**Kick-off memo: floor-mounted six-axis robot arm**

A building-materials group wants to take the lifting of moulds and stacked blocks off its people. It runs its machines in three shifts with its own fitters and pays for every repair, so we need a robot arm that a plant workshop can keep alive. We plan 200 a year. It is a middle-priced product: cost matters, but not ahead of upkeep.

**Load and motion**
- 150 kg including the gripper, with its centre up to 100 mm ahead of the tool flange and 100 mm to one side. The arm must hold this without a time limit in any pose it can reach.
- 2.7 m reach, from the base's upright axis to the wrist centre.
- At least 280° of turn about the base, at 90°/s or more.
- Return to a taught place within ±0.3 mm.

**Fit**
- Tool flange to ISO 9409-1-125-6-M10.
- The base stands within a 1 m by 1 m floor plate and takes M20 anchors.
- With the arm raised, nothing behind the upright axis may sweep beyond 0.85 m, because the cells have a fence there.
- No more than 1.4 t, for the plant's fork-lift trucks.
- Supply 400 V three-phase, 12 kW.

**Surroundings and upkeep**
- Indoors, 5 to 40 °C, with mineral dust and splashing water.
- Any motor can be changed without parting a joint of the arm.
- Taught positions survive a long shutdown and routine upkeep.
- ISO 10218-1 applies. A trapped person must be freed with the drives off.

**How we build**
We are heavy-machine builders. At this volume no permanent metal dies will pay for themselves, and final assembly is a few fitters with a hoist.

---

**What 150 kg asks of each joint**

I number the axes J1 to J6 from the floor. The load weighs 1,471 N. With the wrist 240 mm long, its centre lies up to √(340² + 100²) = 354 mm from J5.

The shoulder, J2, stands 350 mm ahead of J1 and 780 mm up. The lower arm is 1,125 mm. The wrist centre is 1,210 mm along the forearm and 290 mm above the elbow axis, so 1,244 mm from J3.

I allow 110 kg for forearm and wrist, 160 kg for the elbow and 160 kg for the lower arm.
- J3 holds 1,471 × 1.60 + 110 × 9.81 × 1.0 = about 3,430 N m.
- J2, with the arm 80° forward, holds about 8,770 N m.

**Six joints in series**

A parallel linkage could move the elbow's motor down to the turret. It adds rods and pivots for the plant to grease, and it limits how far the forearm folds back. I put the J3 drive at the elbow instead. Its motor and reducer weigh 70 kg and add about 760 N m at J2.

J2 and J3 each have a 24 N m motor on the joint's axis and a cycloidal reducer of ratio 201. At 90% efficiency the motor gives 4,340 N m. J2 is rated at 4,300 N m; J3's smaller reducer limits it to 3,700.

**Taking weight off the shoulder**

J2 needs twice what its drive gives. A counterweight 0.7 m behind the shoulder would need 4,500 / (9.81 × 0.7) = 655 kg, which breaks the mass limit. A gas cylinder is lighter, but its charge must be watched and renewed. I choose steel springs.

Three nested springs sit in a barrel behind the shoulder and pull on a crank pin 200 mm from J2. Their rates add up to about 81 N/mm. The force rises from about 20 kN to 37 kN over a 210 mm stroke. With the arm 80° forward the lever is 197 mm, so the springs give about 7,200 of the 8,770 N m. The inner spring is worked hardest, at about 800 MPa with the curvature counted. Its fatigue life between 450 and 800 MPa has to be worked out before release.

Dead centre lies 5.5° behind upright, so the springs help on both sides. The barrel swings on spherical plain bearings between two brackets of the turret. A closed box under it carries the far bracket.

**A turntable with a hole through it**

The cables should rise on the J1 axis, where turning only twists them. The J1 motor therefore stands 135 mm to one side. An 18-tooth pinion drives a 90-tooth gear on a hollow reducer of ratio 36: 180 in all. At 100°/s the motor runs at 3,000 of its 4,000 rpm.

Stretched out and loaded, the arm has about 2,600 kg m² about J1. The 7,800 N m peak brings it to speed in 0.6 s. The tilting moment at rest is about 11 kN m, against the reducer's 20.

A steel pin under the turret meets buffers at ±162°, just outside the ±160° range. In a crash the pin should bend and be replaced, but it isn't sized for that yet.

**Two supports for the forearm**

At rest the loaded forearm tilts the J4 reducer with 1,471 × 1.46 + 970 = 3.1 kN m. A fast move can add half as much again, and the reducer allows 3.9. A larger hollow reducer would make the elbow heavier. I add a thin 190 mm bore bearing in the elbow's nose, and its outer ring slides so that it takes no thrust. How the two share the 4.7 kN m is still to be worked out. The price is accuracy: the two seats must lie in line within 0.07 mm, and the tube's journal within 0.05 mm of its pilot.

J4's 980 N m covers the 520 N m of a load held sideways, plus the wrist's own weight.

**Wrist motors inside the fork**

Motors at the elbow would need concentric shafts down the forearm. Instead, two 100 mm frame motors lie across the wrist fork, facing opposite ways. Toothed belts, 24 to 32, drive the J5 reducer directly and the J6 reducer through a cross shaft and mitre gears. Slotted motor plates tension the belts. J5 is rated at 870 N m for a load moment of 520; J6 has 410 for 147.

**Iron castings, with aluminium in the forearm**

Base, turret, lower arm, elbow, balancer barrel and tilting housing are sand-cast ductile iron. At 200 a year patterns pay where dies do not. Weldments would need many jigs and stress relief before boring. The process asks for about 12 mm walls, draft, cored openings and 3 mm of stock on machined faces.

Forearm tube and wrist fork are A356 in T6, because their weight loads every joint behind them. The tube, 184 mm across with an 11 mm wall, sees about 20 MPa in a fast move, against a fatigue strength of about 60, so strength does not set the wall; the notch at its circlip groove is yet to be checked. Hard washers spread the load of the screws that join the tube at both ends.

Twelve M16 screws hold each end of the lower arm. At about 135 kN each and friction of 0.15 they carry 22 kN m, against J2's 12 kN m peak.

Gears are 16MnCr5, case-hardened. Shafts and pins are turned steel, and flat covers are laser-cut. Motors, reducers, bearings, belts, mitre gears and seals are bought.

**One harness from floor to wrist**

Separate power and encoder cables for each motor rise through a 68 mm bore at J1. Those for J3 to J6 pass the shoulder and run inside the lower arm; those for the wrist go on through a 47 mm bore at J4. Six clamps hold them. In the forearm the wrist's cables lie in a two-turn coil, which winds and unwinds over J4's ±300°.

A lithium cell keeps the encoders' turn counts. It sits under a screw cap on the connector plate, and a capacitor holds the counts for five minutes while it is changed. Six buttons behind a guard and a key switch release the brakes one by one from a separate 24 V supply.

**Build order and repairs**

Turret, J1 reducer and base are joined upside down, so that the screws go in from above. The assembly is then turned over, which takes a positioner besides the hoist. The J2 drive and lower arm follow, then the balancer. A press screw through its rear cap sets the rod's eye to the crank, so the pins go in free of load. Elbow and forearm are hoisted on as one unit, and the wrist comes from the bench with its motors in; plugs, belts and covers follow.

The J1 to J4 motors pull out with their input gear or pinion. The wrist motors come out sideways once both covers and the belts are off; each is unplugged through the opposite cheek. Each motor holds its axis's brake, so the arm must be secured first; at J2 it must be held against rising too, because the springs can lift the empty arm. Two hardened 16 mm pins, which come with the arm, lock J2 and J3. J2's goes through the turret's lug into the lower arm, 219 mm from the axis. J2's worst 4,420 N m put 20 kN on it, about 100 MPa in shear. J3's goes through an ear of the lower arm into the elbow, at 192 mm, and carries 18 kN; a 10 mm pin would see 230 MPa there. Both lock in one pose only, with the arm leaning 30° back and the forearm square to it; an axis with a dead motor is turned there by the ratchet described below. The turret's lug also takes a 16 mm pin into the upright arm, but only to find its zero: there the pin bridges a gap of 58 mm, would bend under the load, and must never hold the arm.

**Check against the brief**

- **Load held in any pose:** to be checked. J4 to J6 hold it; J3 needs 3,430 of its 3,700 N m. With the arm forward I expect under 3,600 N m at J2. With the forearm thrown right over backward I estimate 4,420, 3% above the rating. But the rating allows for the 10% lost in lifting, and holding loses nothing: the motor gives 4,420 / 201 = 22 of its 24 N m. Still to be checked are the weights of lower arm, elbow and forearm, and the motor's 24 N m at standstill.
- **Reach 2.7 m:** met. J2 stops at 80°, so reach is 350 + 1,108 + √(1,210² + 290²) = 2,702 mm. A forearm of 1,200 mm would miss by 8 mm; the longer one costs about 20 N m at J2 and J3.
- **Turn and speed:** met, 320° and 100°/s against 280° and 90°/s.
- **±0.3 mm:** to be tested.
- **Tool flange and anchors:** met; the flange has six M10 on a 125 mm circle, an 80 mm bore and a 160 mm rim, and eight 24 mm holes take M20.
- **Floor plate:** met, about 875 by 770 mm including the sockets, within 1 m by 1 m.
- **Rear sweep:** met, about 725 of 850 mm at the balancer's rear rim.
- **Mass:** met on the estimate of 1,150 of 1,400 kg; the first machine is to be weighed.
- **Supply:** 400 V met. The motors add up to 21 kW but do not all peak together. Yet J1 alone reaches 7,800 × 1.75 = 13.7 kW in its hardest start, so the cabinet must limit the drives' power, and 12 kW is to be tested on the real cycle.
- **Dust, water, temperature:** gear chambers, wrist covers and connector plate are sealed, but the covers of lower arm and elbow have no gaskets, and the J1 and J4 cable tubes and the lower arm's grommets are open around the harness. Gaskets and split cable seals must be added; then to be tested.
- **Motor change:** met, with the locking pins at J2 and J3; the axis must then be set to its zero again, because the encoder leaves with the motor.
- **Kept positions:** met while the cell is changed; how long a shutdown the cell covers is to be tested. A new belt shifts J5 or J6 against its encoder, so that axis must be set to its zero again.
- **Freeing a person:** met. The brakes can be released with the drives off while the 24 V release supply is live, but weight or springs then decide which way J2 moves. So the J1 to J3 motors have a 12 mm hexagon on a rear shaft end, under a screw plug. A ratchet, which comes with the arm, turns them either way against the closed brake and without current. J2 takes up to 42 + 4,420 / (201 × 0.9) = 66 N m, or 165 N on a 400 mm lever; 17 turns move it by 30°. This wears the brake, so it must be tested before the arm runs again.
- **ISO 10218-1:** missed, because J1 to J3 lack stops for full load and speed, as told below. The rest is to be assessed with the cabinet.
- **Cost:** not costed.

Other weak spots:
- The buffers suit jogging and an arm let down on them in short releases of the brake: J3's then bears 3,430 / 0.202 = 17 kN, or 8.6 MPa. They do not suit a free fall or an overrun at full load and speed. J1 to J3 need stops that halt the arm by bending or crushing and are then replaced; the J1 pin must be sized for this too. At J1 the stop has to take up 2,600 × 1.75² / 2 = about 4,000 J, besides the push of the drive. How far each stop may yield, and what its seat then bears, has to be worked out and tried.
- Changing the harness means threading it through the whole arm. Plugs at the shoulder would split it; room for them must be found.
- With the rod unpinned, the balancer's cap holds back about 19 kN of spring force. Only a guarded press may close or open it, and the cap needs a warning plate, which isn't in the model yet.
- The reducer suppliers' drawings must be laid over the seats before patterns are cut.
- The first turret castings need X-rays at the brackets and the J2 motor boss.

These stops for J1 to J3 are not yet in the model below, and it must not be released without them.

design.py (build123d, millimetres) builds the pieces and their assembly, and ends with product, the parts list, where each made piece names the folder of its shop programs. Its other words: bodies: what moves as one, the first standing still; joins: how the copies of a body hold; joints: a tree, each at 0 in the pose drawn; loops: pins that close a linkage; couples: gears, screws, belts and cables; springs: their two ends; cables: drawn only; order: each copy with the way it comes from, and how far; show: about six seconds of the product at work; stands: false if it is held, hung or bolted down; mounted: what a wall, door or bench holds; yearly: how many are made in a year; spec: the ratings, loads, sizes and flows of such a product; drives: what moves each axis; tools: tool points with their payload; unit: two parts of one bought reducer or screw; tolerances: datums, sizes and fits that matter, by piece. Part 1 of 5:

FILE: design.py
import math
from functools import cache
from typing import NamedTuple

from build123d import *


ORIGIN, X, Y, Z = Vector(), Vector(1, 0, 0), Vector(0, 1, 0), Vector(0, 0, 1)
PITCH = {3: 0.5, 4: 0.7, 5: 0.8, 6: 1, 8: 1.25, 10: 1.5, 12: 1.75, 16: 2, 20: 2.5}  # ISO 261 coarse
CLEARANCE = {3: 3.4, 4: 4.5, 5: 5.5, 6: 6.6, 8: 9, 10: 11, 12: 13.5, 16: 17.5}  # ISO 273 medium
HEAD = {3: 5.5, 4: 7, 5: 8.5, 6: 10, 8: 13, 10: 16, 12: 18, 16: 24}  # ISO 4762
HEX_KEY = {3: 2.5, 4: 3, 5: 4, 6: 5, 8: 6, 10: 8, 12: 10, 16: 14}
COUNTERBORE = {4: 8, 5: 10, 6: 11, 8: 15, 10: 18, 12: 20, 16: 26}
KEY = {19: (6, 6, 3.5, 2.8), 22: (6, 6, 3.5, 2.8), 35: (10, 8, 5, 3.3)}  # DIN 6885: width, height, depth in shaft, in hub
STOCK, DRAFT, DEEP_DRAFT, LEAD_IN, DRILL_POINT, JIG_POINT = 3, 2, 1, 0.5, 140, 118
EDGE_BREAK, HOLE_BREAK = 0.5, 0.3  # chamfers where a hand meets the rim of a cut face, or the mouth of a hole
SLIP, PRESS, BEARING_FIT = 0.04, 0.1, 0.01  # off the shaft of a pilot; the interference of a pressed bush; that of a ground bearing seat
FLOAT = 1.5  # behind the outer ring of a bearing whose shaft a reducer locates
CORD, GLAND_WIDE, GLAND_DEEP = 2.5, 3.4, 2  # O-rings are squeezed by a fifth


class Bore(NamedTuple):
    """A round seat from its mouth inward; way points out of the metal. The mouth of a fit is always broken."""
    at: Vector
    way: Vector
    d: float
    depth: float
    fit: bool = True
    broken: bool = False


class Facing(NamedTuple):
    """A flat seat inside an outline, cut down from high above it. island: a spigot that stays. broken: its rim is chamfered."""
    at: Vector
    way: Vector
    corners: tuple
    high: float = STOCK + 1
    island: float = 0
    broken: bool = False


class Holes(NamedTuple):
    """Equal holes: "drill", "tap", "ream", "gauge" (reamed down to the drill's point), or "flat" for a counterbore. broken: their mouths are countersunk."""
    spots: tuple
    way: Vector
    d: float
    depth: float
    kind: str = "drill"
    pitch: float = 0
    point: float = DRILL_POINT
    broken: bool = False

    @property
    def lead(self):
        return self.pitch or PITCH[self.d]

    @property
    def core(self):
        """Diameter and depth of the drilled hole."""
        if self.kind == "tap":
            return round((self.d - self.lead) * 10 + 0.01) / 10, self.depth + math.ceil(2 * self.lead)
        return (self.d - 0.3, self.depth + (self.kind == "ream")) if self.kind in ("ream", "gauge") else (self.d, self.depth)


class Bolts(NamedTuple):
    """Cap screws in a pattern on a joint face; way points to their heads, which bear grip above it."""
    spots: tuple
    way: Vector
    m: int
    length: int
    grip: float

    def up(self, height):
        return tuple(spot + self.way * height for spot in self.spots)

    def tapped(self, through=0):
        """through."""
        return Holes(self.spots, self.way, self.m, math.ceil(max(self.length - self.grip, through + 1) + 2 * PITCH[self.m]), "tap")

    def passing(self, sunk=0):
        return Holes(self.up(self.grip + sunk), self.way, CLEARANCE[self.m], self.grip + sunk + 1)

    def passing_from_joint(self, past=1):
        return Holes(self.spots, -self.way, CLEARANCE[self.m], self.grip + past)

    def sunk(self, depth):
        return Holes(self.up(self.grip + depth), self.way, COUNTERBORE[self.m], depth, "flat")

    def places(self, frame=Location()):
        return [frame * place(spot, self.way) for spot in self.up(self.grip)]


class Dowel(NamedTuple):
    """A diamond pin across a joint face: pressed in below it, a slip fit on the side that way points to."""
    at: Vector
    way: Vector
    d: int
    length: int

    def hole(self, side=-1):
        return Holes((self.at,), self.way * -side, self.d, self.length / 2 + (side > 0), "ream")

    def place(self):
        return place(self.at - self.way * self.length / 2, self.way)


class Turned(NamedTuple):
    """Steps (diameter, ends at z) from z = 0, outside and inside."""
    outer: tuple
    inner: tuple = ()

    @property
    def length(self):
        return self.outer[-1][1]

    @property
    def volume(self):
        swept = lambda steps: sum(math.pi / 4 * d * d * (to - begin) for (d, to), (_, begin) in zip(steps, ((0, 0), *steps)))
        return swept(self.outer) - swept(self.inner)


class Gear(NamedTuple):
    module: float
    teeth: int
    backlash: float = 0.06

    @property
    def tip(self):
        return self.module * (self.teeth + 2)


class Bearing(NamedTuple):
    """proud: how far the inner ring stands out of the outer one on each side."""
    name: str
    bore: float
    outside: float
    width: float
    grams: int
    proud: float = 0


def ring(bore, outside, width):
    return Turned(((outside, width),), ((bore, width),) if bore else ())


def grooved(bore, at, to):
    """The steps of a pilot with an O-ring groove whose middle lies at z = at."""
    return (bore - SLIP, at - GLAND_WIDE / 2), (bore - 2 * GLAND_DEEP, at + GLAND_WIDE / 2), (bore - SLIP, to)


def plane(at, way):
    """Its x lies along X, or along Y if it faces X."""
    return Plane(at, Y if abs(way.X) > 0.9 else X - way * way.X, way)


def place(at, way, turn=0):
    return plane(at, way).location * Rot(0, 0, turn)


def polar(radius, angle):
    return radius * math.cos(math.radians(angle)), radius * math.sin(math.radians(angle))


def aside(radius, angle, by):
    """A point that lies counter-clockwise of a ray, so far from it."""
    return tuple(Vector(radius, by).rotate(Axis.Z, angle))[:2]


def spots(at, way, points):
    return tuple(plane(at, way).from_local_coords(point) for point in points)


def circle_of(at, way, d, count, start=0):
    return spots(at, way, [polar(d / 2, start + 360 * k / count) for k in range(count)])


def seen_from(frame, cuts):
    """Holes that are given in a link, in the coordinates of a piece that lies at frame in it."""
    point = lambda p: (frame.inverse() * Pos(p)).position
    return [cut._replace(spots=tuple(map(point, cut.spots)), way=point(cut.way) - point(ORIGIN)) for cut in cuts]


def broken(cut):
    return cut._replace(broken=True)


def disc(d):
    return ((0, 0, d / 2),)


def oblong(u0, u1, v0, v1, r):
    return ((u1 - r, v0 + r, r), (u1 - r, v1 - r, r), (u0 + r, v1 - r, r), (u0 + r, v0 + r, r))


def centred(u, v, wide, high, r):
    return oblong(u - wide / 2, u + wide / 2, v - high / 2, v + high / 2, r)


def inset(corners, by):
    return tuple((u, v, r - by) for u, v, r in corners)


def turned_by(corners, angle):
    return tuple((*tuple(Vector(u, v).rotate(Axis.Z, angle))[:2], r) for u, v, r in corners)


def filleted(points):
    """The corner circles of a polygon (u, v, radius) that runs counter-clockwise."""
    corners = []
    for before, (u, v, r), after in zip(points[-1:] + points[:-1], points, points[1:] + points[:1]):
        a, b = (Vector(*before[:2]) - Vector(u, v)).normalized(), (Vector(*after[:2]) - Vector(u, v)).normalized()
        centre = Vector(u, v) + (a + b).normalized() * r / math.sin(math.acos(a.dot(b)) / 2)
        corners.append((centre.X, centre.Y, math.copysign(r, b.cross(a).Z)))
    return tuple(corners)


# ---- Axes. The robot faces -x; each link has its own frame, with y across

J2 = Vector(-350, 0, 780)
ARM_LENGTH, ELBOW_OFFSET, FOREARM_LENGTH, WRIST_LENGTH = 1125, 290, 1210, 240
ARM_LEAN = 30  # back from upright; the forearm stands square to the arm, the wrist square to the forearm
ARM = Pos(J2) * Rot(0, ARM_LEAN, 0)
ELBOW = ARM * Pos(0, 0, ARM_LENGTH)
WRIST = ELBOW * Pos(-FOREARM_LENGTH, 0, ELBOW_OFFSET)
J3, J4 = Z * ARM_LENGTH, Z * ELBOW_OFFSET  # in the arm; in the elbow

# ---- Bought units


class Motor(NamedTuple):
    """The flange face is z = 0 and the shaft points to +z. sockets: (place, way, thread) for power and for the encoder."""
    name: str
    side: float
    notch: float
    length: float
    flange: float
    spigot: float
    bolt_circle: float
    screw: int
    shaft: float
    shoulder: float
    shaft_length: float
    key_length: float
    end_screw: int
    sockets: tuple
    kg: float
    hexagon: float = 0  # on a rear shaft end, for a ratchet


MAIN_MOTOR = Motor("AC servo motor 5 kW 400 V 24 N m, peak 75 N m, 4000 rpm, with oil seal, 24 V brake 42 N m, 17-bit absolute encoder and rear shaft end with 12 mm hexagon",
                   180, 45, 330, 20, 114.3, 200, 12, 35, 8, 79, 63, 8, ((Vector(90, 0, -95), X, 40), (Vector(0, -70, -305), -Y, 17)), 26, 12)
J4_MOTOR = Motor("AC servo motor 2 kW 400 V 9.5 N m, peak 30 N m, 5000 rpm, with oil seal, 24 V brake 12 N m and 17-bit absolute encoder",
                 130, 26, 216, 12, 110, 145, 8, 22, 8, 55, 40, 6, ((Vector(65, 0, -120), X, 23), (Vector(0, 45, -196), Y, 17)), 10)
# The wrist motors are ordered with a lengthened shaft, which carries the pulley clear of the motor plate
WRIST_MOTOR = Motor("AC servo motor 2 kW 400 V 6.4 N m, peak 19 N m, 5000 rpm, with oil seal, 24 V brake 8 N m and 17-bit absolute encoder",
                    100, 19, 200, 10, 95, 115, 8, 19, 20, 44, 16, 6, ((Vector(35, 0, -164), -Z, 23), (Vector(-35, 0, -164), -Z, 17)), 6.5)
SPIGOT_HIGH, SPIGOT_SEAT, SOCKET_HIGH, MOTOR_SEAL_WIDE, MOTOR_FLUTE = 4, 6, 14, 7, 2
RATCHET_WALL, RATCHET_PLUG = 24, (20, 1.5, 10)  # the rear wall that shelters a motor's hexagon, and the plug that shuts it
PLUGS = {40: (54, 56), 23: (29, 34), 17: (22, 30)}  # round connectors M40, M23, M17: diameter, height


class Reducer(NamedTuple):
    """The case's mounting face is z = 0 and the output points to +z. case: (diameter, from, to); inputs: turned sizes and where they start."""
    name: str
    case: tuple
    carrier: float
    back: float
    output: float
    bore: float
    input: Turned
    input_from: float
    kg: float

    @property
    def shell(self):
        """The case, from its back."""
        steps = tuple((d, to - self.case[0][1]) for d, _, to in self.case)
        return Turned(steps, ((self.carrier + 2, steps[-1][1]),))

    @property
    def hub(self):
        """The carrier, from its back."""
        return ring(self.bore, self.carrier - SLIP, self.output - self.back)

    @property
    def pilot(self):
        """The bore that takes the case."""
        return next(round(d + SLIP) for d, _, _ in self.case if d % 1)

    @property
    def flange(self):
        """Its diameter and thickness."""
        d, start, end = max(self.case)
        return d, end - start

    @property
    def gland(self):
        """Bore and height of the O-ring on the case's pilot, which ends at the mounting face."""
        return self.pilot - 2 * GLAND_DEEP, next(start for _, start, end in self.case if end == 0) / 2


# J2, J3, J5 and J6 have the flange, pilot, output and length of the RV-N frames 500, 380, 100 and 42, and a bolt circle on that flange
# The hollow units of J1 and J4, the input gears and the holes of the carriers follow no one maker's drawing: the supplier's is laid over them before the patterns are made
J1_REDUCER = Reducer("hollow cycloidal reducer, size 320, ratio 36, 3136 N m, tilting moment 20 kN m", ((360 - SLIP, -10, 0), (440, 0, 96)), 330, -8, 108, 80,
                     Turned(((100 - SLIP, 4), (160, 16), (112, 67)), ((86, 67),)), -27, 80)
J2_REDUCER = Reducer("cycloidal reducer, size 500, ratio 201, 4900 N m, tilting moment 11 kN m", ((283, -56, -10), (284 - SLIP, -10, 0), (325, 0, 30), (283, 30, 48)), 253, -77.5, 60, 0,
                     Turned(((58, 85), (44, 170)), ((35, 74), (9, 157), (15, 170))), -142, 57)
J3_REDUCER = Reducer("cycloidal reducer, size 380, ratio 201, 3724 N m, tilting moment 7 kN m", ((251, -30, -10), (252 - SLIP, -10, 0), (295, 0, 30), (251, 30, 66)), 222, -42, 89, 0,
                     Turned(((58, 85), (44, 113)), ((35, 74), (9, 102), (15, 113))), -68, 44)
J4_REDUCER = Reducer("hollow cycloidal reducer, size 120, ratio 36.75, 1176 N m, tilting moment 3.9 kN m", ((186, -64, -12), (190 - SLIP, -12, 0), (230, 0, 24)), 168, -70, 36, 55,
                     Turned(((70 - SLIP, 4), (110, 16), (78, 50)), ((60, 50),)), -90, 19)
J5_REDUCER = Reducer("sealed cycloidal reducer with input shaft, size 100, ratio 121, 1000 N m, tilting moment 2.7 kN m", ((178, -16, -12), (208, -12, 0), (179 - SLIP, 0, 12), (178, 12, 48)), 160, -19, 61, 0,
                     Turned(((19, 24), (26, 46), (34, 60), (26, 70)),), -44, 12)
J6_REDUCER = Reducer("cycloidal reducer with input shaft, size 42, ratio 81, 412 N m, tilting moment 1.6 kN m", ((135, -30, -10), (136 - SLIP, -10, 0), (159, 0, 12), (135, 12, 20)), 118, -37.5, 28, 0,
                     Turned(((19, 21.5), (20 + BEARING_FIT, 33), (26, 165)),), -165, 7)
J1_RATIO, J2_RATIO, J3_RATIO, J4_RATIO, J5_RATIO, J6_RATIO = 36, 201, 201, 36.75, 121, 81

J1_BEARING = Bearing("ball bearing 6820-2RS", 100, 125, 13, 310)  # greased for life, as is the pinion's: both lie above the gears
J4_BEARING = Bearing("ball bearing 6814", 70, 90, 10, 140)
PINION_BEARING = Bearing("ball bearing 6911-2RS", 55, 80, 13, 190)
NOSE_BEARING = Bearing("ball bearing 61838, sealed", 190, 240, 24, 2250)
CHEEK_BEARING = Bearing("ball bearing 6912-2RS", 60, 85, 13, 200)
SHAFT_BEARING = Bearing("ball bearing 6004-2RS", 20, 42, 12, 69)
NEEDLE_BEARING = Bearing("needle bearing NA4908-2RS", 40, 62, 22, 230, 0.5)
TRUNNION_BEARING, TRUNNION_BALL = Bearing("maintenance-free spherical plain bearing GE40UK-2RS", 40, 62, 22, 310, 3), 53  # ISO 12240-1 series E
NEEDLE_SEAT, BALL_SEAT = NEEDLE_BEARING.outside - 0.05, TRUNNION_BEARING.outside - 0.02  # bored undersize for a press fit
J1_SEAL, J4_SEAL, CROSS_SEAL = (80, 100, 10), (55, 72, 8), (25, 42, 7)  # DIN 3760
J1_BUFFER, ARM_BUFFER, BUFFER_STUD = (40, 32), (50, 40), (10, 15)  # the loaded arm, let down on its buffer, presses it with under 10 MPa
EYE_SHANK = {10: 17, 12: 20.5, 16: 27, 20: 30}  # DIN 580 eye bolts
CLAMP_REACH, CLAMP_STUD, CLAMP_WIDE, CLAMP_POST = 70, (8, 10), 20, 13  # harness clamps, from their seat to the middle of the ring
CABLE_HOLE, EARTH_LUG = 46, (6.4, 12, 1, 22)  # the lug: hole, ring, thickness, reach
WASHER, CLAMP_NUT = (6.4, 12, 1.6), (13, 6.8)  # ISO 7089 M6; ISO 4032 M8
HARD_WASHER = {10: (10.5, 20, 2), 12: (13, 24, 2.5)}  # ISO 7089, 300 HV, under the screws that bear on aluminium
GREASE_PLUG, NIPPLE = (12, 1.5, 10), (8, 1, 5.5, 9, 10)  # DIN 906; DIN 71412 A: thread, pitch, its length, flats, height
GASKET, GASKET_SET = 1.5, 1.25  # as cut; as squeezed


def motor_bolts(motor, frame, length):
    way = -Plane(frame).z_dir
    return Bolts(tuple((frame * Pos(*polar(motor.bolt_circle / 2, 45 + 90 * k))).position for k in range(4)), way, motor.screw, length, motor.flange)


def motor_seat(motor, bolts, at, through=0):
    return [Bore(at, bolts.way, motor.spigot, SPIGOT_SEAT), bolts.tapped(through)]


def plug_hole(at, way, depth, flush=False):
    """A tapped passage into a gear chamber. Where its plug lies flush, its mouth is countersunk."""
    (d, pitch, length), above = GREASE_PLUG, 0 if flush else 4
    return [Holes((at + way * 4,), way, d - pitch, depth + 4), Holes((at + way * above,), way, d, length + 2 + above, "tap", pitch, broken=flush)]


def far_mouths(holes, thick):
    """Countersinks where through holes come out of a wall."""
    return broken(Holes(tuple(spot - holes.way * thick for spot in holes.spots), -holes.way, holes.d, 1))


def nipple_hole(at, way, depth):
    """A tapped passage to a bearing."""
    d, pitch, length, *_ = NIPPLE
    return [Holes((at,), way, d - pitch, depth), Holes((at,), way, d, length + 2.5, "tap", pitch)]


def zero_hole(at, way):
    """One of a pair across a joint: at its zero, the two pins of a bridge gauge go in."""
    return Holes((at,), way, 6, 6, "gauge", point=JIG_POINT)


def buffer_hole(at, way):
    return Holes((at,), way, BUFFER_STUD[0], BUFFER_STUD[1] + 3, "tap")


def stop_outline(axis, stop, *corners):
    """stop: the ray on which the arm's lug meets the buffer, and the side that this stands on. corners: along the ray, behind it, and their radius."""
    angle, side = stop
    return filleted([(*tuple(Vector(axis.X, axis.Z) + aside(r, angle, side * by))[:2], radius) for r, by, radius in corners][::side])


def buffer_seat(axis, radius, stop):
    angle, side = stop
    return axis + Vector(*aside(radius, angle, side * ARM_BUFFER[1])).rotate(Axis.X, 90), Vector(*aside(0, angle, -side)).rotate(Axis.X, 90)


def eye_hole(places, way, m):
    """For eye bolts, which are taken out again."""
    return Holes(tuple(places), way, m, math.ceil(EYE_SHANK[m] + 1), "tap")


def clamp_hole(at, way):
    return Holes((at,), way, CLAMP_STUD[0], CLAMP_STUD[1] + 3, "tap")


def earth_bolt(at, way):
    return Bolts((at,), way, 6, 10, EARTH_LUG[2])


# ---- Base

SKIRT_R, SKIRT_HIGH, COLLAR_R, COLLAR_FROM, BASE_HIGH, BASE_WALL = 364, 86, 226, 212, 222, 12
DECK_UNDER, DECK_HOLE = 186, 132
LUG_ANGLES, LUG_R, LUG_WIDE, LUG_TOP = (58, 90, 122, 154), 297, 52, 215
FRONT_RIB, FRONT_RIB_WIDE = ((-200, 60), (-200, 214), (-242, 214), (-368, 90), (-370, 60)), 84
FRONT_WELL, FRONT_WELL_D = Vector(-284, 0, 146), 64
FRONT_PAD, FRONT_KNOB, FRONT_KNOB_D = oblong(-376, -300, -130, 130, 22), Vector(-356, 108, 90), 20
CONE_BOSS, CONE_BOSS_D = Vector(*polar(248, -106), 206), 28
LIFT_ANGLES, LIFT_R = (58, 122), 266  # four lugs take the fork pockets that carry the folded robot, or eye bolts for the base alone
FEET = ((131, 418, 224), (-131, 418, 224), (48, 424, 250), (-48, 424, 250))  # angle, reach, width
FOOT_HIGH, POCKET_R, ANCHOR_R, ANCHOR_APART, ANCHOR_D = 52, 338, 380, 100, 24  # M20 anchor bolts
ANCHOR_SEAT_D, ANCHOR_SEAT_DEEP, FOOT_FILLET = 46, 2, 6  # the fillet: inside, between the feet and the skirt
GUSSET_TOP = 96
NECK_WIDE, BOX_WIDE, BOX_FROM, BOX_END, BOX_BOTTOM, BOX_TOP = 284, 316, 376, 455, 18, 226
TUNNEL, TUNNEL_ROOM, TUNNEL_MOUTH = oblong(-120, 120, 44, 204, 20), oblong(-128, 128, 32, 204, 20), 26
STOP_BLOCK, STOP_TOP = oblong(336, 432, -64, 64, 12), 319
STOP_ROOMS = oblong(356, 414, -46, 46, 14), oblong(274, 344, -29, 29, 14)  # in the block and in its nose
STOP_PIN_R, STOP_PIN_D, J1_STOP_ANGLE, J1_BUFFER_UP = 252, 32, 18, 85  # the pin meets the middle of a buffer, squarely, so far from the rear
J1_STOP_FACE = STOP_PIN_D / 2 + J1_BUFFER[1] - J1_BUFFER_UP * math.tan(math.radians(DRAFT))  # from the pin to the foot of the nose
NOSE_SIDE = [(*aside(STOP_PIN_R + by, J1_STOP_ANGLE, -J1_STOP_FACE), r) for by, r in ((28, 20), (-26, 7))]
STOP_NOSE = filleted([(350, -NOSE_SIDE[0][1], 10), (350, NOSE_SIDE[0][1], 10), *NOSE_SIDE, *((u, -v, r) for u, v, r in NOSE_SIDE[::-1])])
J1_BUFFERS = [(Vector(*aside(STOP_PIN_R, side * J1_STOP_ANGLE, -side * (STOP_PIN_D / 2 + J1_BUFFER[1])), COLLAR_FROM + J1_BUFFER_UP),
               (Y * side).rotate(Axis.X, side * DRAFT).rotate(Axis.Z, side * J1_STOP_ANGLE)) for side in (1, -1)]

J1_FACE = 324
J1_PLACE = place(Z * J1_FACE, -Z)
J1_SEAT = Z * (J1_FACE - J1_REDUCER.output)
J1_CARRIER_BOLTS = Bolts(circle_of(J1_SEAT, -Z, 250, 12, 15), -Z, 16, 60, J1_SEAT.Z - DECK_UNDER)
J1_DOWEL = Dowel(J1_SEAT + X * 125, Z, 16, 32)
PLATE_AT = Vector(BOX_END, 0, 0)
PLATE_OUTLINE, PLATE_THICK = oblong(-146, 146, 24, 220, 10), 5
PLATE_SCREWS = [(u, v) for u in (-135, 0, 135) for v in (33, 212)] + [(-135, 122), (135, 122)]
PLATE_BOLTS = Bolts(spots(PLATE_AT, X, PLATE_SCREWS), X, 6, 16, PLATE_THICK + GASKET_SET)
ANCHORS = tuple(Vector(ANCHOR_R, side * ANCHOR_APART / 2, FOOT_HIGH).rotate(Axis.Z, angle) for angle, _, _ in FEET for side in (-1, 1))
BASE_CLAMP, BASE_EARTH = Vector(0, -185, DECK_UNDER + 2), earth_bolt(Vector(60, 68, DECK_UNDER), -Z)
BASE_CUTS = [
    broken(Facing(ORIGIN, -Z, disc(900))), broken(Facing(Z * DECK_UNDER, -Z, disc(304))),
    broken(Facing(Z * BASE_HIGH, Z, disc(2 * COLLAR_R + 6))), Bore(Z * BASE_HIGH, Z, J1_REDUCER.carrier, BASE_HIGH - J1_SEAT.Z),
    J1_DOWEL.hole(), *(broken(Bore(spot + Z * ANCHOR_SEAT_DEEP, Z, ANCHOR_SEAT_D, ANCHOR_SEAT_DEEP, False)) for spot in ANCHORS),
    broken(Facing(PLATE_AT, X, oblong(-165, 165, 10, 234, 12))), PLATE_BOLTS.tapped(),
]
ANCHOR_HOLES = broken(Holes(ANCHORS, Z, ANCHOR_D, FOOT_HIGH + 1))
BASE_HOLES = [ANCHOR_HOLES, far_mouths(ANCHOR_HOLES, FOOT_HIGH), J1_CARRIER_BOLTS.passing(), *(buffer_hole(*spot) for spot in J1_BUFFERS), clamp_hole(BASE_CLAMP, -Z), BASE_EARTH.tapped(),
              zero_hole(Vector(0, -LUG_R + 20, LUG_TOP), Z), broken(eye_hole((Vector(*polar(LIFT_R, side * angle), LUG_TOP) for angle in LIFT_ANGLES for side in (1, -1)), Z, 20))]

# ---- Turret

DISC_R, DISC_TOP, DISC_EDGE = 240, 413, 34
CHAMBER_R, CHAMBER_TOP = 172, 379
J1_PINION, J1_GEAR, J1_GEAR_FROM, J1_GEAR_WIDE = Gear(2.5, 18), Gear(2.5, 90), 347, 25
J1_MOTOR_ANGLE, J1_MOTOR_TURN = -96, -105
J1_MOTOR_AT = Vector(*polar(J1_GEAR.module * (J1_PINION.teeth + J1_GEAR.teeth) / 2, J1_MOTOR_ANGLE), 502)
J1_MOTOR_PLACE = place(J1_MOTOR_AT, -Z, -J1_MOTOR_TURN)
PEDESTAL_D, PEDESTAL_BORE, PEDESTAL_THICK = 114, 86, 36
PINION_BEARING_AT = J1_MOTOR_AT - Z * 89
PEDESTAL = turned_by(oblong(-90, 90, -90, 90, 16), J1_MOTOR_TURN)
PEDESTAL_RIB, PEDESTAL_GUARD, GUARD_TOP = turned_by(oblong(-9, 9, -40, 86, 4), J1_MOTOR_TURN), turned_by(oblong(42, 72, -110, -95, 4), J1_MOTOR_TURN), 600
GUARD_FOOT, PEDESTAL_TAB = turned_by(oblong(43, 71, -109, -80, 3), J1_MOTOR_TURN), turned_by(oblong(-34, -6, -104, -80, 3), J1_MOTOR_TURN)
SHOULDER_R, SCOOP_RIM, SCOOP_FLOOR, SCOOP_WALL, DRUM_FROM, J2_FACE, J2_MOTOR_FACE = 192, -125, 120, 12, 42, 140, -10
DRUM_FLOOR, DRUM_ROOM_R, J2_SEAT_DEEP = 16, 176, 34
SCOOP_PARTING, SCOOP = 67, ((J2.X, J2.Z, SHOULDER_R + 1), (-277, 609, 191), (-197, 354, 11), (-227, 874, 41))
SCOOP_ROOM = ((J2.X, J2.Z, SHOULDER_R - SCOOP_WALL), (-277, 609, 178), (-276, 473, 59), (-218, 433, 19), (-227, 874, 28))  # at the rim
SCOOP_POST = oblong(-195, -168, 400, 570, 10)
MOTOR_PAD = oblong(-96, 96, -96, 96, 25)
J2_PLACE = place(J2 + Y * J2_FACE, Y)
J2_MOTOR_PLACE = Plane(J2 + Y * J2_MOTOR_FACE, -Z, Y).location
ZERO_LUG, ZERO_LUG_FROM, ZERO_LUG_TO = filleted([(-392, 955, 4), (-262, 935, 4), (-258, 988, 14), (-306, 1019, 30), (-386, 1019, 16)]), 104, 134
J2_ZERO_R, ZERO_PIN, ZERO_LUG_HOLE = 219, 16, Vector(-310, ZERO_LUG_FROM, 994)  # a pin through the lug finds the upright arm
STOP_R, STOP_FROM, STOP_CHEEK, STOP_TO, J2_BUFFER_Y = 225, 70, 130, 188, 163
J2_STOPS = ((215, 1), (47, -1))
STOP_INNER, STOP_OUTER, STOP_BACK = 178, STOP_R + ARM_BUFFER[0] / 2, 12
FRONT_STOP = stop_outline(J2, J2_STOPS[0], (STOP_INNER, STOP_BACK, 4), (STOP_OUTER, STOP_BACK, 4), (STOP_OUTER, 60, 20), (215, 234, 8), (STOP_INNER - 6, 60, 20))
REAR_STOP = stop_outline(J2, J2_STOPS[1], (STOP_INNER, ARM_BUFFER[1], 4), (STOP_OUTER, ARM_BUFFER[1], 4), (STOP_OUTER - 6, 72, 6), (STOP_INNER - 24, 100, 4))
FRONT_STOP_NOTCH = stop_outline(J2, J2_STOPS[0], (150, 0, 0), (270, 0, 0), (270, ARM_BUFFER[1], 0), (150, ARM_BUFFER[1], 0))  # the buffer stands behind a cheek
J2_BUFFERS = [buffer_seat(J2 + Y * J2_BUFFER_Y, STOP_R, stop) for stop in J2_STOPS]
TRUNNION = Vector(420, 270, 760)
BRACKET_GAP, BRACKET_THICK, BRACKET_R = 370, 40, 63
BRACKET_NEAR, BRACKET_FAR = TRUNNION.Y - BRACKET_GAP / 2 - BRACKET_THICK, TRUNNION.Y + BRACKET_GAP / 2 + BRACKET_THICK
BRACKET_EYE = (TRUNNION.X, TRUNNION.Z, BRACKET_R)
NEAR_BRACKET = ((60, 400, 12), (182, 400, 12), (372, 400, -165), BRACKET_EYE, (60, 470, 12))
FAR_SLOPE = 50  # of its upper edge
FAR_BRACKET = ((150, 360, 22), BRACKET_EYE, (*tuple(Vector(*BRACKET_EYE[:2]) + aside(-380, FAR_SLOPE, BRACKET_R - 22))[:2], 22))  # it runs down to the underside, where its riser stands
# A closed box under the barrel carries the far bracket, and is so stiff against twisting that both trunnions give alike
CRADLE, CRADLE_WALL = filleted([(-16, 336, 24), (176, 336, 30), (316, 564, 18), (-16, 492, 20)]), 10
CRADLE_WINDOW = oblong(36, 112, 426, 480, 24)  # for its core
WEB, WEB_FROM, WEB_THICK = filleted([(-195, 400, 4), (120, 400, 4), (215, 615, 4), (90, 600, 60), (-5, 790, 24), (-195, 790, 4)]), 56, 22
WEB_WINDOW, SCOOP_WINDOW = oblong(-140, -20, 440, 540, 40), Vector(-195, -10, 540)  # cable ways
TRUNNION_SEAT, TURRET_CLAMP, SHOULDER_CLAMP = 72, Vector(-78, 150, DISC_TOP), Vector(10, WEB_FROM, 500)

J1_CASE_BOLTS = Bolts(circle_of(Z * J1_FACE, -Z, 406, 16, 11.25), -Z, 12, 100, 82)
J1_MOTOR_BOLTS = motor_bolts(MAIN_MOTOR, J1_MOTOR_PLACE, 40)
J2_MOTOR_BOLTS = motor_bolts(MAIN_MOTOR, J2_MOTOR_PLACE, 40)
J2_CASE_BOLTS = Bolts(circle_of(J2 + Y * J2_FACE, Y, 305, 24, 7.5), Y, 12, 50, J2_REDUCER.flange[1])
STOP_PIN, STOP_PIN_SUNK, STOP_BOSS_D = Turned(((STOP_PIN_D - SLIP, 106),), ((9, 96), (15, 106))), 56, 62
STOP_PIN_AT = Vector(-STOP_PIN_R, 0, J1_FACE + STOP_PIN_SUNK)
STOP_PIN_BOLT = Bolts((STOP_PIN_AT,), -Z, 8, 110, STOP_PIN.inner[0][1])
TRUNNION_FACES = [(Vector(TRUNNION.X, y, TRUNNION.Z), way) for y, way in ((BRACKET_NEAR, -Y), (BRACKET_FAR, Y))]
TRUNNION_BOLTS = [Bolts(circle_of(at, way, 92, 4, 45), way, 8, 25, 8) for at, way in TRUNNION_FACES]
J1_BEARING_AT = Z * CHAMBER_TOP
J1_SEAL_AT = J1_BEARING_AT + Z * (J1_BEARING.width + FLOAT + 2)
PLUG_WELL_D, PLUG_WELL_DEEP = 24, 6
TURRET_PLUGS = [(Vector(*polar(225, -97), 392), Vector(*polar(0.8, -97), 0.6)), (Vector(*polar(140, -20), DISC_TOP), Z),
                (J2 + Vector(0, DRUM_FROM, 150), -Y), (J2 + Vector(0, DRUM_FROM, -150), -Y)]  # the second lets the air out at the ceiling of the J1 gear chamber
# Two eye bolts and a shackle in the plain hole of the zero lug lift the turret, alone or on the base
TURRET_EYES = [(Vector(*polar(188, -42), DISC_TOP), Z),
               (Vector(TRUNNION.X, BRACKET_FAR - BRACKET_THICK / 2 - 1, TRUNNION.Z) + Vector(*aside(-130, FAR_SLOPE, BRACKET_R - 0.6)).rotate(Axis.X, 90), Z.rotate(Axis.Y, -FAR_SLOPE))]
ZERO_LUG_THICK = ZERO_LUG_TO - ZERO_LUG_FROM
ZERO_PIN_HOLE = broken(Holes((J2 + Vector(0, ZERO_LUG_TO, J2_ZERO_R),), Y, ZERO_PIN, ZERO_LUG_THICK + 2, "ream"))
SHACKLE_HOLE = broken(Holes((ZERO_LUG_HOLE,), -Y, CLEARANCE[16], ZERO_LUG_THICK + 1))
TURRET_CUTS = [
    broken(Facing(Z * J1_FACE, -Z, disc(2 * DISC_R + 8))), Facing(STOP_PIN_AT - Z * STOP_PIN_SUNK, -Z, disc(STOP_BOSS_D + 8)), Bore(Z * J1_FACE, -Z, 360, 12), J1_CASE_BOLTS.tapped(),
    Facing(J1_BEARING_AT, -Z, disc(156)), Bore(J1_BEARING_AT, -Z, J1_BEARING.outside, J1_BEARING.width + FLOAT),
    Bore(J1_SEAL_AT - Z * 2, -Z, 116, 2, False), Bore(J1_SEAL_AT, -Z, J1_SEAL[1], J1_SEAL[2]),
    Bore(STOP_PIN_AT - Z * STOP_PIN_SUNK, -Z, STOP_PIN.outer[0][0] + SLIP, STOP_PIN_SUNK), STOP_PIN_BOLT.tapped(),
    broken(Facing(J1_MOTOR_AT, Z, inset(PEDESTAL, -3))), *motor_seat(MAIN_MOTOR, J1_MOTOR_BOLTS, J1_MOTOR_AT),
    Bore(PINION_BEARING_AT + Z, Z, PINION_BEARING.outside, 1 + PINION_BEARING.width + FLOAT),
    broken(Facing(J2 + Y * J2_FACE, Y, disc(2 * SHOULDER_R + 6))), Bore(J2 + Y * J2_FACE, Y, J2_REDUCER.pilot, J2_SEAT_DEEP + 1), J2_CASE_BOLTS.tapped(), ZERO_PIN_HOLE,
    broken(Facing(J2 + Y * J2_MOTOR_FACE, -Y, inset(MOTOR_PAD, -3))), *motor_seat(MAIN_MOTOR, J2_MOTOR_BOLTS, J2 + Y * J2_MOTOR_FACE),
    *(cut for (at, way), bolts in zip(TRUNNION_FACES, TRUNNION_BOLTS)
      for cut in (broken(Facing(at, way, disc(2 * BRACKET_R + 6))), Bore(at, way, TRUNNION_SEAT, BRACKET_THICK + 1), bolts.tapped())),
]
TURRET_HOLES = [
    SHACKLE_HOLE, *(far_mouths(hole, ZERO_LUG_THICK) for hole in (SHACKLE_HOLE, ZERO_PIN_HOLE)),
    zero_hole(Vector(0, -DISC_R - 1, 332), -Y), *(Holes((at + way * (PLUG_WELL_DEEP + 4),), way, PLUG_WELL_D, PLUG_WELL_DEEP + 2, point=JIG_POINT) for at, way in TURRET_PLUGS[:1]),
    *(cut for k, ((at, way), depth) in enumerate(zip(TURRET_PLUGS, (72, 28, 20, 20))) for cut in plug_hole(at, way, depth, k > 0)), *(buffer_hole(*spot) for spot in J2_BUFFERS),
    clamp_hole(TURRET_CLAMP, Z), clamp_hole(SHOULDER_CLAMP, -Y), *(broken(eye_hole([at], way, 16)) for at, way in TURRET_EYES),
]

# ---- Lower arm: z runs from J2 to J3

ARM_OUTLINE = ((0, 0, 198), (274, 226, -150), (1079, 640, -1000), (219, 962, -110), (0, ARM_LENGTH, 160), (-2161, 760, -2000))
ARM_PARTING, ARM_NEAR, ARM_FAR, ARM_NEAR_EDGE, ARM_FAR_EDGE = TRUNNION.Y, (198, 170), (352, 310), 18, 34  # faces at J2 and at J3
ARM_WALL, HUB_THICK, HUB_PAD, HUB_OPENING = 12, 28, 206, 246
HUB_FLOORS = ((134, 206), (119, 160))  # each floor is as thick as the bolt pad to beyond the pilot, and then runs out into the wall
J3_FACE, J3_MOTOR_FACE = 92, 16
HUBS = ((ORIGIN, J2_FACE + J2_REDUCER.output, J2_REDUCER.carrier, 364, 192, 362), (J3, J3_FACE + J3_REDUCER.output, J3_REDUCER.carrier, 266, 163, 320))  # axis, seat, pilot, boss, its face, far face
HUB_BOLTS = [Bolts(circle_of(at + Y * seat, Y, 180, 12, 15), Y, 16, 55, HUB_THICK) for at, seat, *_ in HUBS]
HUB_DOWELS = [Dowel(at + Vector(90, seat, 0), -Y, 16, 32) for at, seat, *_ in HUBS]
HUB_COVER_D, ARM_COVER_THICK, GROMMET_HOLE, GROMMET_BORE = 276, 3, 72, 58
HUB_COVER_SCREWS = [polar(131, 30 + 60 * k) for k in range(6)]
HUB_COVER_BOLTS = [Bolts(spots(at + Y * far, Y, HUB_COVER_SCREWS), Y, 6, 12, ARM_COVER_THICK) for at, *_, far in HUBS]
WINDOW_AT, WINDOW, WINDOW_RIM = Vector(-43, 340, 570), ((0, -60, 42), (0, 60, 42)), 22
WINDOW_SCREWS = [(u * 53, v * 60) for u in (-1, 1) for v in (-1, 1)]
WINDOW_BOLTS = Bolts(spots(WINDOW_AT, Y, WINDOW_SCREWS), Y, 6, 12, ARM_COVER_THICK)
CRANK_R, CRANK_ANGLE = 200, 4
CRANK = Vector(polar(CRANK_R, CRANK_ANGLE)[0], TRUNNION.Y, polar(CRANK_R, CRANK_ANGLE)[1])
EAR, EAR_NEAR, EAR_FAR = ((CRANK.X, CRANK.Z, 54), (130, 100, 24), (138, -88, 24)), 200, 356
FORK_GAP, FORK_FLOOR, FORK_ANGLES = 60, 152, (-56, 34)
RING_WIDE = NEEDLE_BEARING.width + 2 * NEEDLE_BEARING.proud  # of an inner ring; two lie side by side in the rod's eye
EYE_WIDE, THRUST_PLAY, PIN_GROOVE = RING_WIDE + NEEDLE_BEARING.width, 0.3, (38.5, 4)  # the play at each side of a pivot; the groove that feeds a ring's oil hole
CRANK_SEAT, CRANK_DEEP, CRANK_HEAD, CRANK_WELL = 50, 142, (90, 10), (20, 14)  # the pin's shoulder and a sleeve on the floor of its bore locate the bearings, clear of the cast slot
CRANK_SHOULDER, CRANK_JOURNAL = CRANK_HEAD[1] + EAR_FAR - CRANK.Y - RING_WIDE - THRUST_PLAY, NEEDLE_BEARING.bore - 0.02
CRANK_PIN_FEEDS = [CRANK_SHOULDER + THRUST_PLAY + RING_WIDE * k for k in (0.5, 1.5)]
CRANK_PIN = Turned((CRANK_HEAD, (CRANK_SEAT - 0.02, CRANK_SHOULDER), *(step for z in CRANK_PIN_FEEDS for step in ((CRANK_JOURNAL, z - PIN_GROOVE[1] / 2), (PIN_GROOVE[0], z + PIN_GROOVE[1] / 2))),
                    (CRANK_JOURNAL, CRANK_HEAD[1] + CRANK_DEEP - 2)), (CRANK_WELL, (0, CRANK_HEAD[1] + CRANK_DEEP - 2)))  # the well shelters its grease nipple
CRANK_NIPPLE = Z * CRANK_WELL[1], -Z
CENTRE_HOLE = 5  # its depth
CRANK_FACE = Vector(CRANK.X, EAR_FAR, CRANK.Z)
CRANK_BOLTS = Bolts(circle_of(CRANK_FACE, Y, 72, 4, 45), Y, 8, 25, CRANK_PIN.outer[0][1])
SHOULDER_LUG, ELBOW_LUG = (198, 254, 104, 133, 138), (176, 228, 231, 281, 118)  # radii, angles, face
LUG_POCKETS, LUG_WALL, LUG_POCKET_DEEP = [(237 + 13.5 * k, 248 + 13.5 * k) for k in range(3)], 9, 24
J2_ZERO_AT = Vector(0, ARM_NEAR[0] + (ARM_NEAR[1] - ARM_NEAR[0]) * J2_ZERO_R / ARM_LENGTH, J2_ZERO_R)
J2_LOCK_AT = Vector(polar(J2_ZERO_R, 90 + ARM_LEAN)[0], SHOULDER_LUG[4], polar(J2_ZERO_R, 90 + ARM_LEAN)[1])  # a pin through the turret's lug locks the leaning arm here
J3_ZERO, J3_ZERO_PIN, J3_EAR_FACES = polar(192, 73.5), 16, (172, 276)  # a pin through an ear of the arm finds a stop of the level elbow, and locks it
J3_EAR = ((0, ARM_LENGTH, 60), (J3_ZERO[0], ARM_LENGTH + J3_ZERO[1], 22))
ARM_CUTS = [
    *(cut for (at, seat, pilot, boss, mouth, far), dowel, cover in zip(HUBS, HUB_DOWELS, HUB_COVER_BOLTS) for cut in (
        broken(Facing(at + Y * mouth, -Y, disc(boss + 6))), Bore(at + Y * mouth, -Y, pilot, seat - mouth),
        dowel.hole(), Facing(at + Y * (seat + HUB_THICK), Y, disc(HUB_PAD + 4), 8),
        broken(Facing(at + Y * far, Y, disc(HUB_COVER_D + 14))), cover.tapped())),
    broken(Facing(WINDOW_AT, Y, inset(WINDOW, -WINDOW_RIM - 6))), WINDOW_BOLTS.tapped(),
    broken(Facing(CRANK_FACE, Y, disc(CRANK_HEAD[0] + 14))), Bore(CRANK_FACE, Y, CRANK_SEAT, CRANK_DEEP), CRANK_BOLTS.tapped(),
    Holes((J2_ZERO_AT,), -Y, ZERO_PIN, 14, "ream"), broken(Holes((J2_LOCK_AT,), -Y, ZERO_PIN, 30, "ream")), Holes((J3 + Vector(J3_ZERO[0], J3_EAR_FACES[1], J3_ZERO[1]),), Y, J3_ZERO_PIN, J3_EAR_FACES[1] - J3_EAR_FACES[0] + 2, "ream"),
]
ARM_EARTH = earth_bolt(Vector(0, HUBS[0][1] + HUB_THICK, -70), Y)
ARM_EYE_WAY, ARM_EYE_BOSS = Z.rotate(Axis.Y, -ARM_LEAN), 36  # from this thread the arm hangs as it is fitted
ARM_EYE = J3 + Y * (ARM_PARTING - 18) + ARM_EYE_WAY * (ARM_OUTLINE[4][2] - 0.6), ARM_EYE_WAY
ARM_HOLES = [*(bolts.passing_from_joint() for bolts in HUB_BOLTS), ARM_EARTH.tapped(), eye_hole(ARM_EYE[:1], ARM_EYE_WAY, 12)]

# ---- Balancer: x runs to the rear from the trunnions

CRANK_AT = (ARM * Pos(CRANK)).position
ROD_REACH = (TRUNNION - CRANK_AT).length
BALANCER = Pos(TRUNNION) * Rot(0, -math.degrees(math.asin((TRUNNION.Z - CRANK_AT.Z) / ROD_REACH)), 0)
BARREL_R, BARREL_WALL, BARREL_NOSE, BARREL_SHOULDER, BARREL_FLANGE_R, BARREL_FLANGE_FROM, BARREL_END = 162, 12, -440, -340, 178, 92, 120
BARREL_SPIGOT, CAP_THICK, TRUNNION_BOSS = 8, 28, 181
SPRING_SEATS, BUSH_BOSS_END = (-380, -402, -410), -304  # each spring has a step of its own
BARREL_PADS, BARREL_PAD_D, BARREL_PAD_TOP = (-218, -18), 56, 177
ROD_D = 40
WIPER = (ROD_D, 50, 7)
BUSH = Turned(((72, 20), (50 + PRESS, 155)), ((WIPER[1], WIPER[2]), (ROD_D + PRESS, 9), (ROD_D + 4, 17), (ROD_D + PRESS, 155)))  # wiper seat and grease groove; its bore closes to size as it is pressed in
BUSH_NIPPLE = Vector(0, BUSH.outer[0][0] / 2, 13), Y
TRUNNION_BOSS_D = 100
BARREL_BOLTS = Bolts(circle_of(X * BARREL_END, X, 332, 12, 15), X, 10, 30, 12)
BARREL_CUTS = [
    broken(Facing(X * BARREL_END, X, disc(2 * BARREL_FLANGE_R + 8))), Bore(X * BARREL_END, X, 306, BARREL_SPIGOT + 2), BARREL_BOLTS.tapped(),
    Facing(X * BARREL_NOSE, -X, disc(124)), Bore(X * BARREL_NOSE, -X, 50, BUSH_BOSS_END - BARREL_NOSE + 1),
    *(cut for way in (Y, -Y) for cut in (Facing(way * TRUNNION_BOSS, way, disc(104)), Bore(way * TRUNNION_BOSS, way, BALL_SEAT, TRUNNION_BEARING.width),
                                         Bore(way * (TRUNNION_BOSS - TRUNNION_BEARING.width), way, 54, TRUNNION_BEARING.proud + 1, False))),
]
BARREL_HOLES = [eye_hole((Vector(x, 0, BARREL_PAD_TOP) for x in BARREL_PADS), Z, 10)]

# ---- Elbow: the forearm points to -x

ELBOW_R, ELBOW_WALL, RECESS_TOP, RECESS_FLOOR, NOSE_FACE = 167, 13, 100, 30, -300
ELBOW_ROWS = (  # x; centre and radius of the crown; half width, bottom and corner radius of the keel
    (NOSE_FACE - STOCK, 290, 134, 128, 159, 110), (-265, 290, 137, 126, 152, 100), (-220, 290, 140, 120, 136, 80), (-180, 290, 140, 114, 84, 62),
    (-140, 290, 140, 112, 6, 50), (-60, 290, 140, 118, -24, 36), (22, 290, 140, 120, -24, 30), (60, 268, 137, 120, -24, 30),
    (102, 190, 131, 118, -22, 30), (146, 100, 112, 104, -12, 30))
ELBOW_SLOPE = filleted([(-170, 156, 0), (-170, -190, 0), (2, -190, 0), (-42, -10, 300)])
J4_FACE, J4_WALL_FROM, J4_MOTOR_FACE, J4_CHAMBER_R, NOSE_BORE = -106, 16, 48, 112, NOSE_BEARING.outside
NOSE_BAND_D, NOSE_BAND_TO, NOSE_ZERO, NOSE_LUG = 278, -278, -290, oblong(-44, 44, -146, -124, 8)
# The nose bearing shares the forearm's tilting moment with the reducer, which stands far enough behind it to give where the seats are out of line. Its outer ring slides along its seat
NOSE_BEARING_FROM, NOSE_SEAT_DEEP, JOURNAL_IN_LINE = -290, 38, 0.05
J4_PINION, J4_GEAR, J4_GEAR_FROM, J4_GEAR_WIDE = Gear(2, 23), Gear(2, 82), -20, 22
J4_MOTOR_ANGLE = 255
J4_MOTOR_AT = J4 + Vector(J4_MOTOR_FACE, *polar(J4_GEAR.module * (J4_PINION.teeth + J4_GEAR.teeth) / 2, J4_MOTOR_ANGLE))
J3_PLACE, J4_PLACE = place(Y * J3_FACE, Y), place(J4 + X * J4_FACE, -X)
J3_MOTOR_PLACE, J4_MOTOR_PLACE = Plane(Y * J3_MOTOR_FACE, -Z, Y).location, Plane(J4_MOTOR_AT, Z, -X).location
REAR_POCKET = ((74, 138, 22), (74, 300, 22), (0, 300, 72), (-78, 300, 22), (-78, 138, 22))
J3_ROOM_FROM, KEEL_POCKET = J3_FACE - 45, ((J4_FACE + 40, 128, 10), (J4_FACE + 40, 176, 10), (-192, 176, 10), (-192, 150, 10), (-160, 120, 10))

KEEL_POCKET_SIDES, NOSE_ROOM_R, KEEL_ROOF = (-90, 88), 127, 10
ELBOW_CABLE_WAY, ELBOW_CLAMP = Vector(75, 80, 248), Vector(4, 148, ELBOW_OFFSET)
TOP_COVER_FROM, TOP_COVER_TO, TOP_COVER_HALF, TOP_SEAT_R, TOP_COVER_THICK = -205, 18, 44, 143, 3  # a dry cover, over the J4 grease outlet
TOP_RIB_WIDE, TOP_RIB_TO, TOP_SCREW_ANGLE = 14, 58, 38
TOP_SCREWS = [(x, angle) for x in (-192, -108, -48, 6) for angle in (-TOP_SCREW_ANGLE, TOP_SCREW_ANGLE)]
TOP_BOLTS = [Bolts((J4 + X * x + way * TOP_SEAT_R,), way, 6, 12, TOP_COVER_THICK) for x, way in ((x, Z.rotate(Axis.X, angle)) for x, angle in TOP_SCREWS)]
J3_STOPS, J3_STOP_R, J3_BUFFER_Y, ELBOW_STOP_FROM = ((169, -1), (53, 1)), 202, 143, 62
ELBOW_STOP_TO, ELBOW_STOP_OUTER = J3_BUFFER_Y + ARM_BUFFER[0] / 2, J3_STOP_R + ARM_BUFFER[0] / 2
ELBOW_STOPS = [stop_outline(ORIGIN, stop, (156, ARM_BUFFER[1], 3), (ELBOW_STOP_OUTER + 4, ARM_BUFFER[1], 4), (ELBOW_STOP_OUTER - 3, 74, 10), (114, 108, 3)) for stop in J3_STOPS]
LUG_WAY, LUG_WAY_FLOOR = (ELBOW_R - 12, ELBOW_STOP_OUTER + 5, J3_STOPS[0][0] - 14, J3_STOPS[1][0] + 374), ELBOW_LUG[4] - 4  # the room that the arm's lug and the buffers need
J3_BUFFERS = [buffer_seat(Y * J3_BUFFER_Y, J3_STOP_R, stop) for stop in J3_STOPS]
SHROUD_R, SHROUD_TO, J3_PORT_Y = 158, 137, J3_FACE + J3_REDUCER.flange[1] / 2  # the ring runs on over the reducer's flange; its inside
J3_CASE_BOLTS = Bolts(circle_of(Y * J3_FACE, Y, 275, 24, 7.5), Y, 12, 50, J3_REDUCER.flange[1])
J4_CASE_BOLTS = Bolts(circle_of(J4 + X * J4_FACE, -X, 210, 12, 15), -X, 10, 40, 24)
J3_MOTOR_BOLTS, J4_MOTOR_BOLTS = motor_bolts(MAIN_MOTOR, J3_MOTOR_PLACE, 35), motor_bolts(J4_MOTOR, J4_MOTOR_PLACE, 25)
NOSE_RING_D, NOSE_RING_BORE, NOSE_RING_THICK, NOSE_SPLIT = 266, 190, 5, 0.15
NOSE_SCREWS = [polar(127, 30 + 60 * k) for k in range(6)]
NOSE_BOLTS = Bolts(spots(J4 + X * NOSE_FACE, -X, NOSE_SCREWS), -X, 5, 16, NOSE_RING_THICK)
J4_BEARING_AT = J4 + X * J4_WALL_FROM
J4_SEAL_AT = J4_BEARING_AT + X * (J4_BEARING.width + FLOAT + 2)
ELBOW_PLUGS = [(Vector(-20, -140, 138), -Y), (Vector(-60, 139, 290), Y), (Vector(0, RECESS_FLOOR, -114), -Y), (Vector(114, RECESS_FLOOR, 0), -Y), (J4 + Vector(J4_FACE + 54, 0, TOP_SEAT_R), Z)]
J4_SEATS = [Bore(J4 + X * J4_FACE, -X, J4_REDUCER.pilot, 16), Bore(J4 + X * NOSE_FACE, -X, NOSE_BORE, NOSE_SEAT_DEEP)]
ELBOW_CUTS = [
    Facing(Y * J3_FACE, Y, disc(2 * (SHROUD_R - STOCK))), Bore(Y * J3_FACE, Y, J3_REDUCER.pilot, 2 - J3_REDUCER.case[0][1]), J3_CASE_BOLTS.tapped(),
    broken(Holes((Vector(J3_ZERO[0], ELBOW_STOP_TO, J3_ZERO[1]),), Y, J3_ZERO_PIN, 30, "ream")),
    broken(Facing(Y * J3_MOTOR_FACE, -Y, inset(MOTOR_PAD, -1))), *motor_seat(MAIN_MOTOR, J3_MOTOR_BOLTS, Y * J3_MOTOR_FACE),
    broken(Facing(J4 + X * NOSE_FACE, -X, disc(290))), NOSE_BOLTS.tapped(),
    Facing(J4 + X * J4_FACE, -X, disc(NOSE_BEARING.outside - 4)), *J4_SEATS, J4_CASE_BOLTS.tapped(),
    Facing(J4_BEARING_AT, -X, disc(116)), Bore(J4_BEARING_AT, -X, J4_BEARING.outside, J4_BEARING.width + FLOAT),
    Bore(J4_SEAL_AT - X * 2, -X, 84, 2, False), Bore(J4_SEAL_AT, -X, J4_SEAL[1], J4_SEAL[2]),
    Facing(J4_MOTOR_AT, X, oblong(-67, 67, -67, 67, 12)), *motor_seat(J4_MOTOR, J4_MOTOR_BOLTS, J4_MOTOR_AT),
]
ELBOW_HOLES = [
    *(bolts.tapped() for bolts in TOP_BOLTS), clamp_hole(ELBOW_CLAMP, Y), broken(zero_hole(J4 + Vector(NOSE_ZERO, -NOSE_BAND_D / 2, 0), -Y)),
    *(cut for (at, way), depth in zip(ELBOW_PLUGS, (44, 22, 22, 22, 23)) for cut in plug_hole(at, way, depth, True)), *(buffer_hole(*spot) for spot in J3_BUFFERS),
    Holes((Vector(ELBOW_R, J3_PORT_Y, 0),), X, 16, ELBOW_R - SHROUD_R + 1), eye_hole([J4 + Vector(-152, 0, TOP_SEAT_R)], Z, 12),  # to the grease plug of J3; under the cover
]

# ---- Forearm tube: z runs forward from the J4 carrier

TUBE_FROM = J4_FACE - J4_REDUCER.output
COLLAR_D, COLLAR_END, COLLAR_RECESS, FORK_FACE = 250, 495, 234, 463
TUBE_LENGTH = FOREARM_LENGTH - FORK_FACE + TUBE_FROM
TUBE_PLACE = place(J4 + X * TUBE_FROM, -X)
TUBE_D, TUBE_WALL, TUBE_PILOT, TUBE_FLANGE, TUBE_HUB, TUBE_HUB_BORE = 184, 11, 6, 20, 30, 104
TUBE_PADS, TUBE_PAD_D, TUBE_PAD_TOP = (TUBE_FROM + 374, TUBE_FROM + 633), 26, 104
J4_CARRIER_BOLTS = Bolts(circle_of(J4 + X * TUBE_FROM, -X, 132, 8, 22.5), -X, 12, 50, TUBE_HUB + HARD_WASHER[12][2])  # driven through the tube's bore
TUBE_BACK_FACE = (158, 12)  # diameter and height
JOURNAL_TO, JOURNAL_SHOULDER = TUBE_FROM - NOSE_BEARING_FROM, (198, 6)
CIRCLIP, CIRCLIP_GROOVE, CIRCLIP_LAND, CIRCLIP_PLAY = (185, 213, 4), 4.15, 7.5, 0.1  # DIN 471, 190 x 4: it keeps the bearing's inner ring at the shoulder
CIRCLIP_TO = JOURNAL_TO - NOSE_BEARING.width - CIRCLIP_PLAY
JOURNAL_FROM = CIRCLIP_TO - CIRCLIP_GROOVE - CIRCLIP_LAND
J4_DOWEL = Dowel(J4 + Vector(TUBE_FROM, 66, 0), X, 10, 24)

# ---- Wrist fork and tilting housing, about the wrist centre

CHEEK = ((0, 0, 121), (325, 0, 96))
CHEEK_GAP, NEAR_RIM, FAR_RIM, NEAR_FLOOR, FAR_FLOOR, CHEEK_RIM, FORK_WALL = 168, -130, 172, -92, 134, 20, 9
FORK_ROWS = ((150, -112, 132, 104, 30), (250, -112, 132, 112, 44), (340, -114, 132, 117, 66), (420, -120, 124, 121, 108), (COLLAR_END - 30, -121, 121, 121, 118))  # x, y from, y to, half height, corner
THROAT = ((0, 0, 156), (-150, 150, 10), (-150, -150, 10))
THROAT_FLARE = ((60, 20), (148, 20), (187, 132), (60, 132))
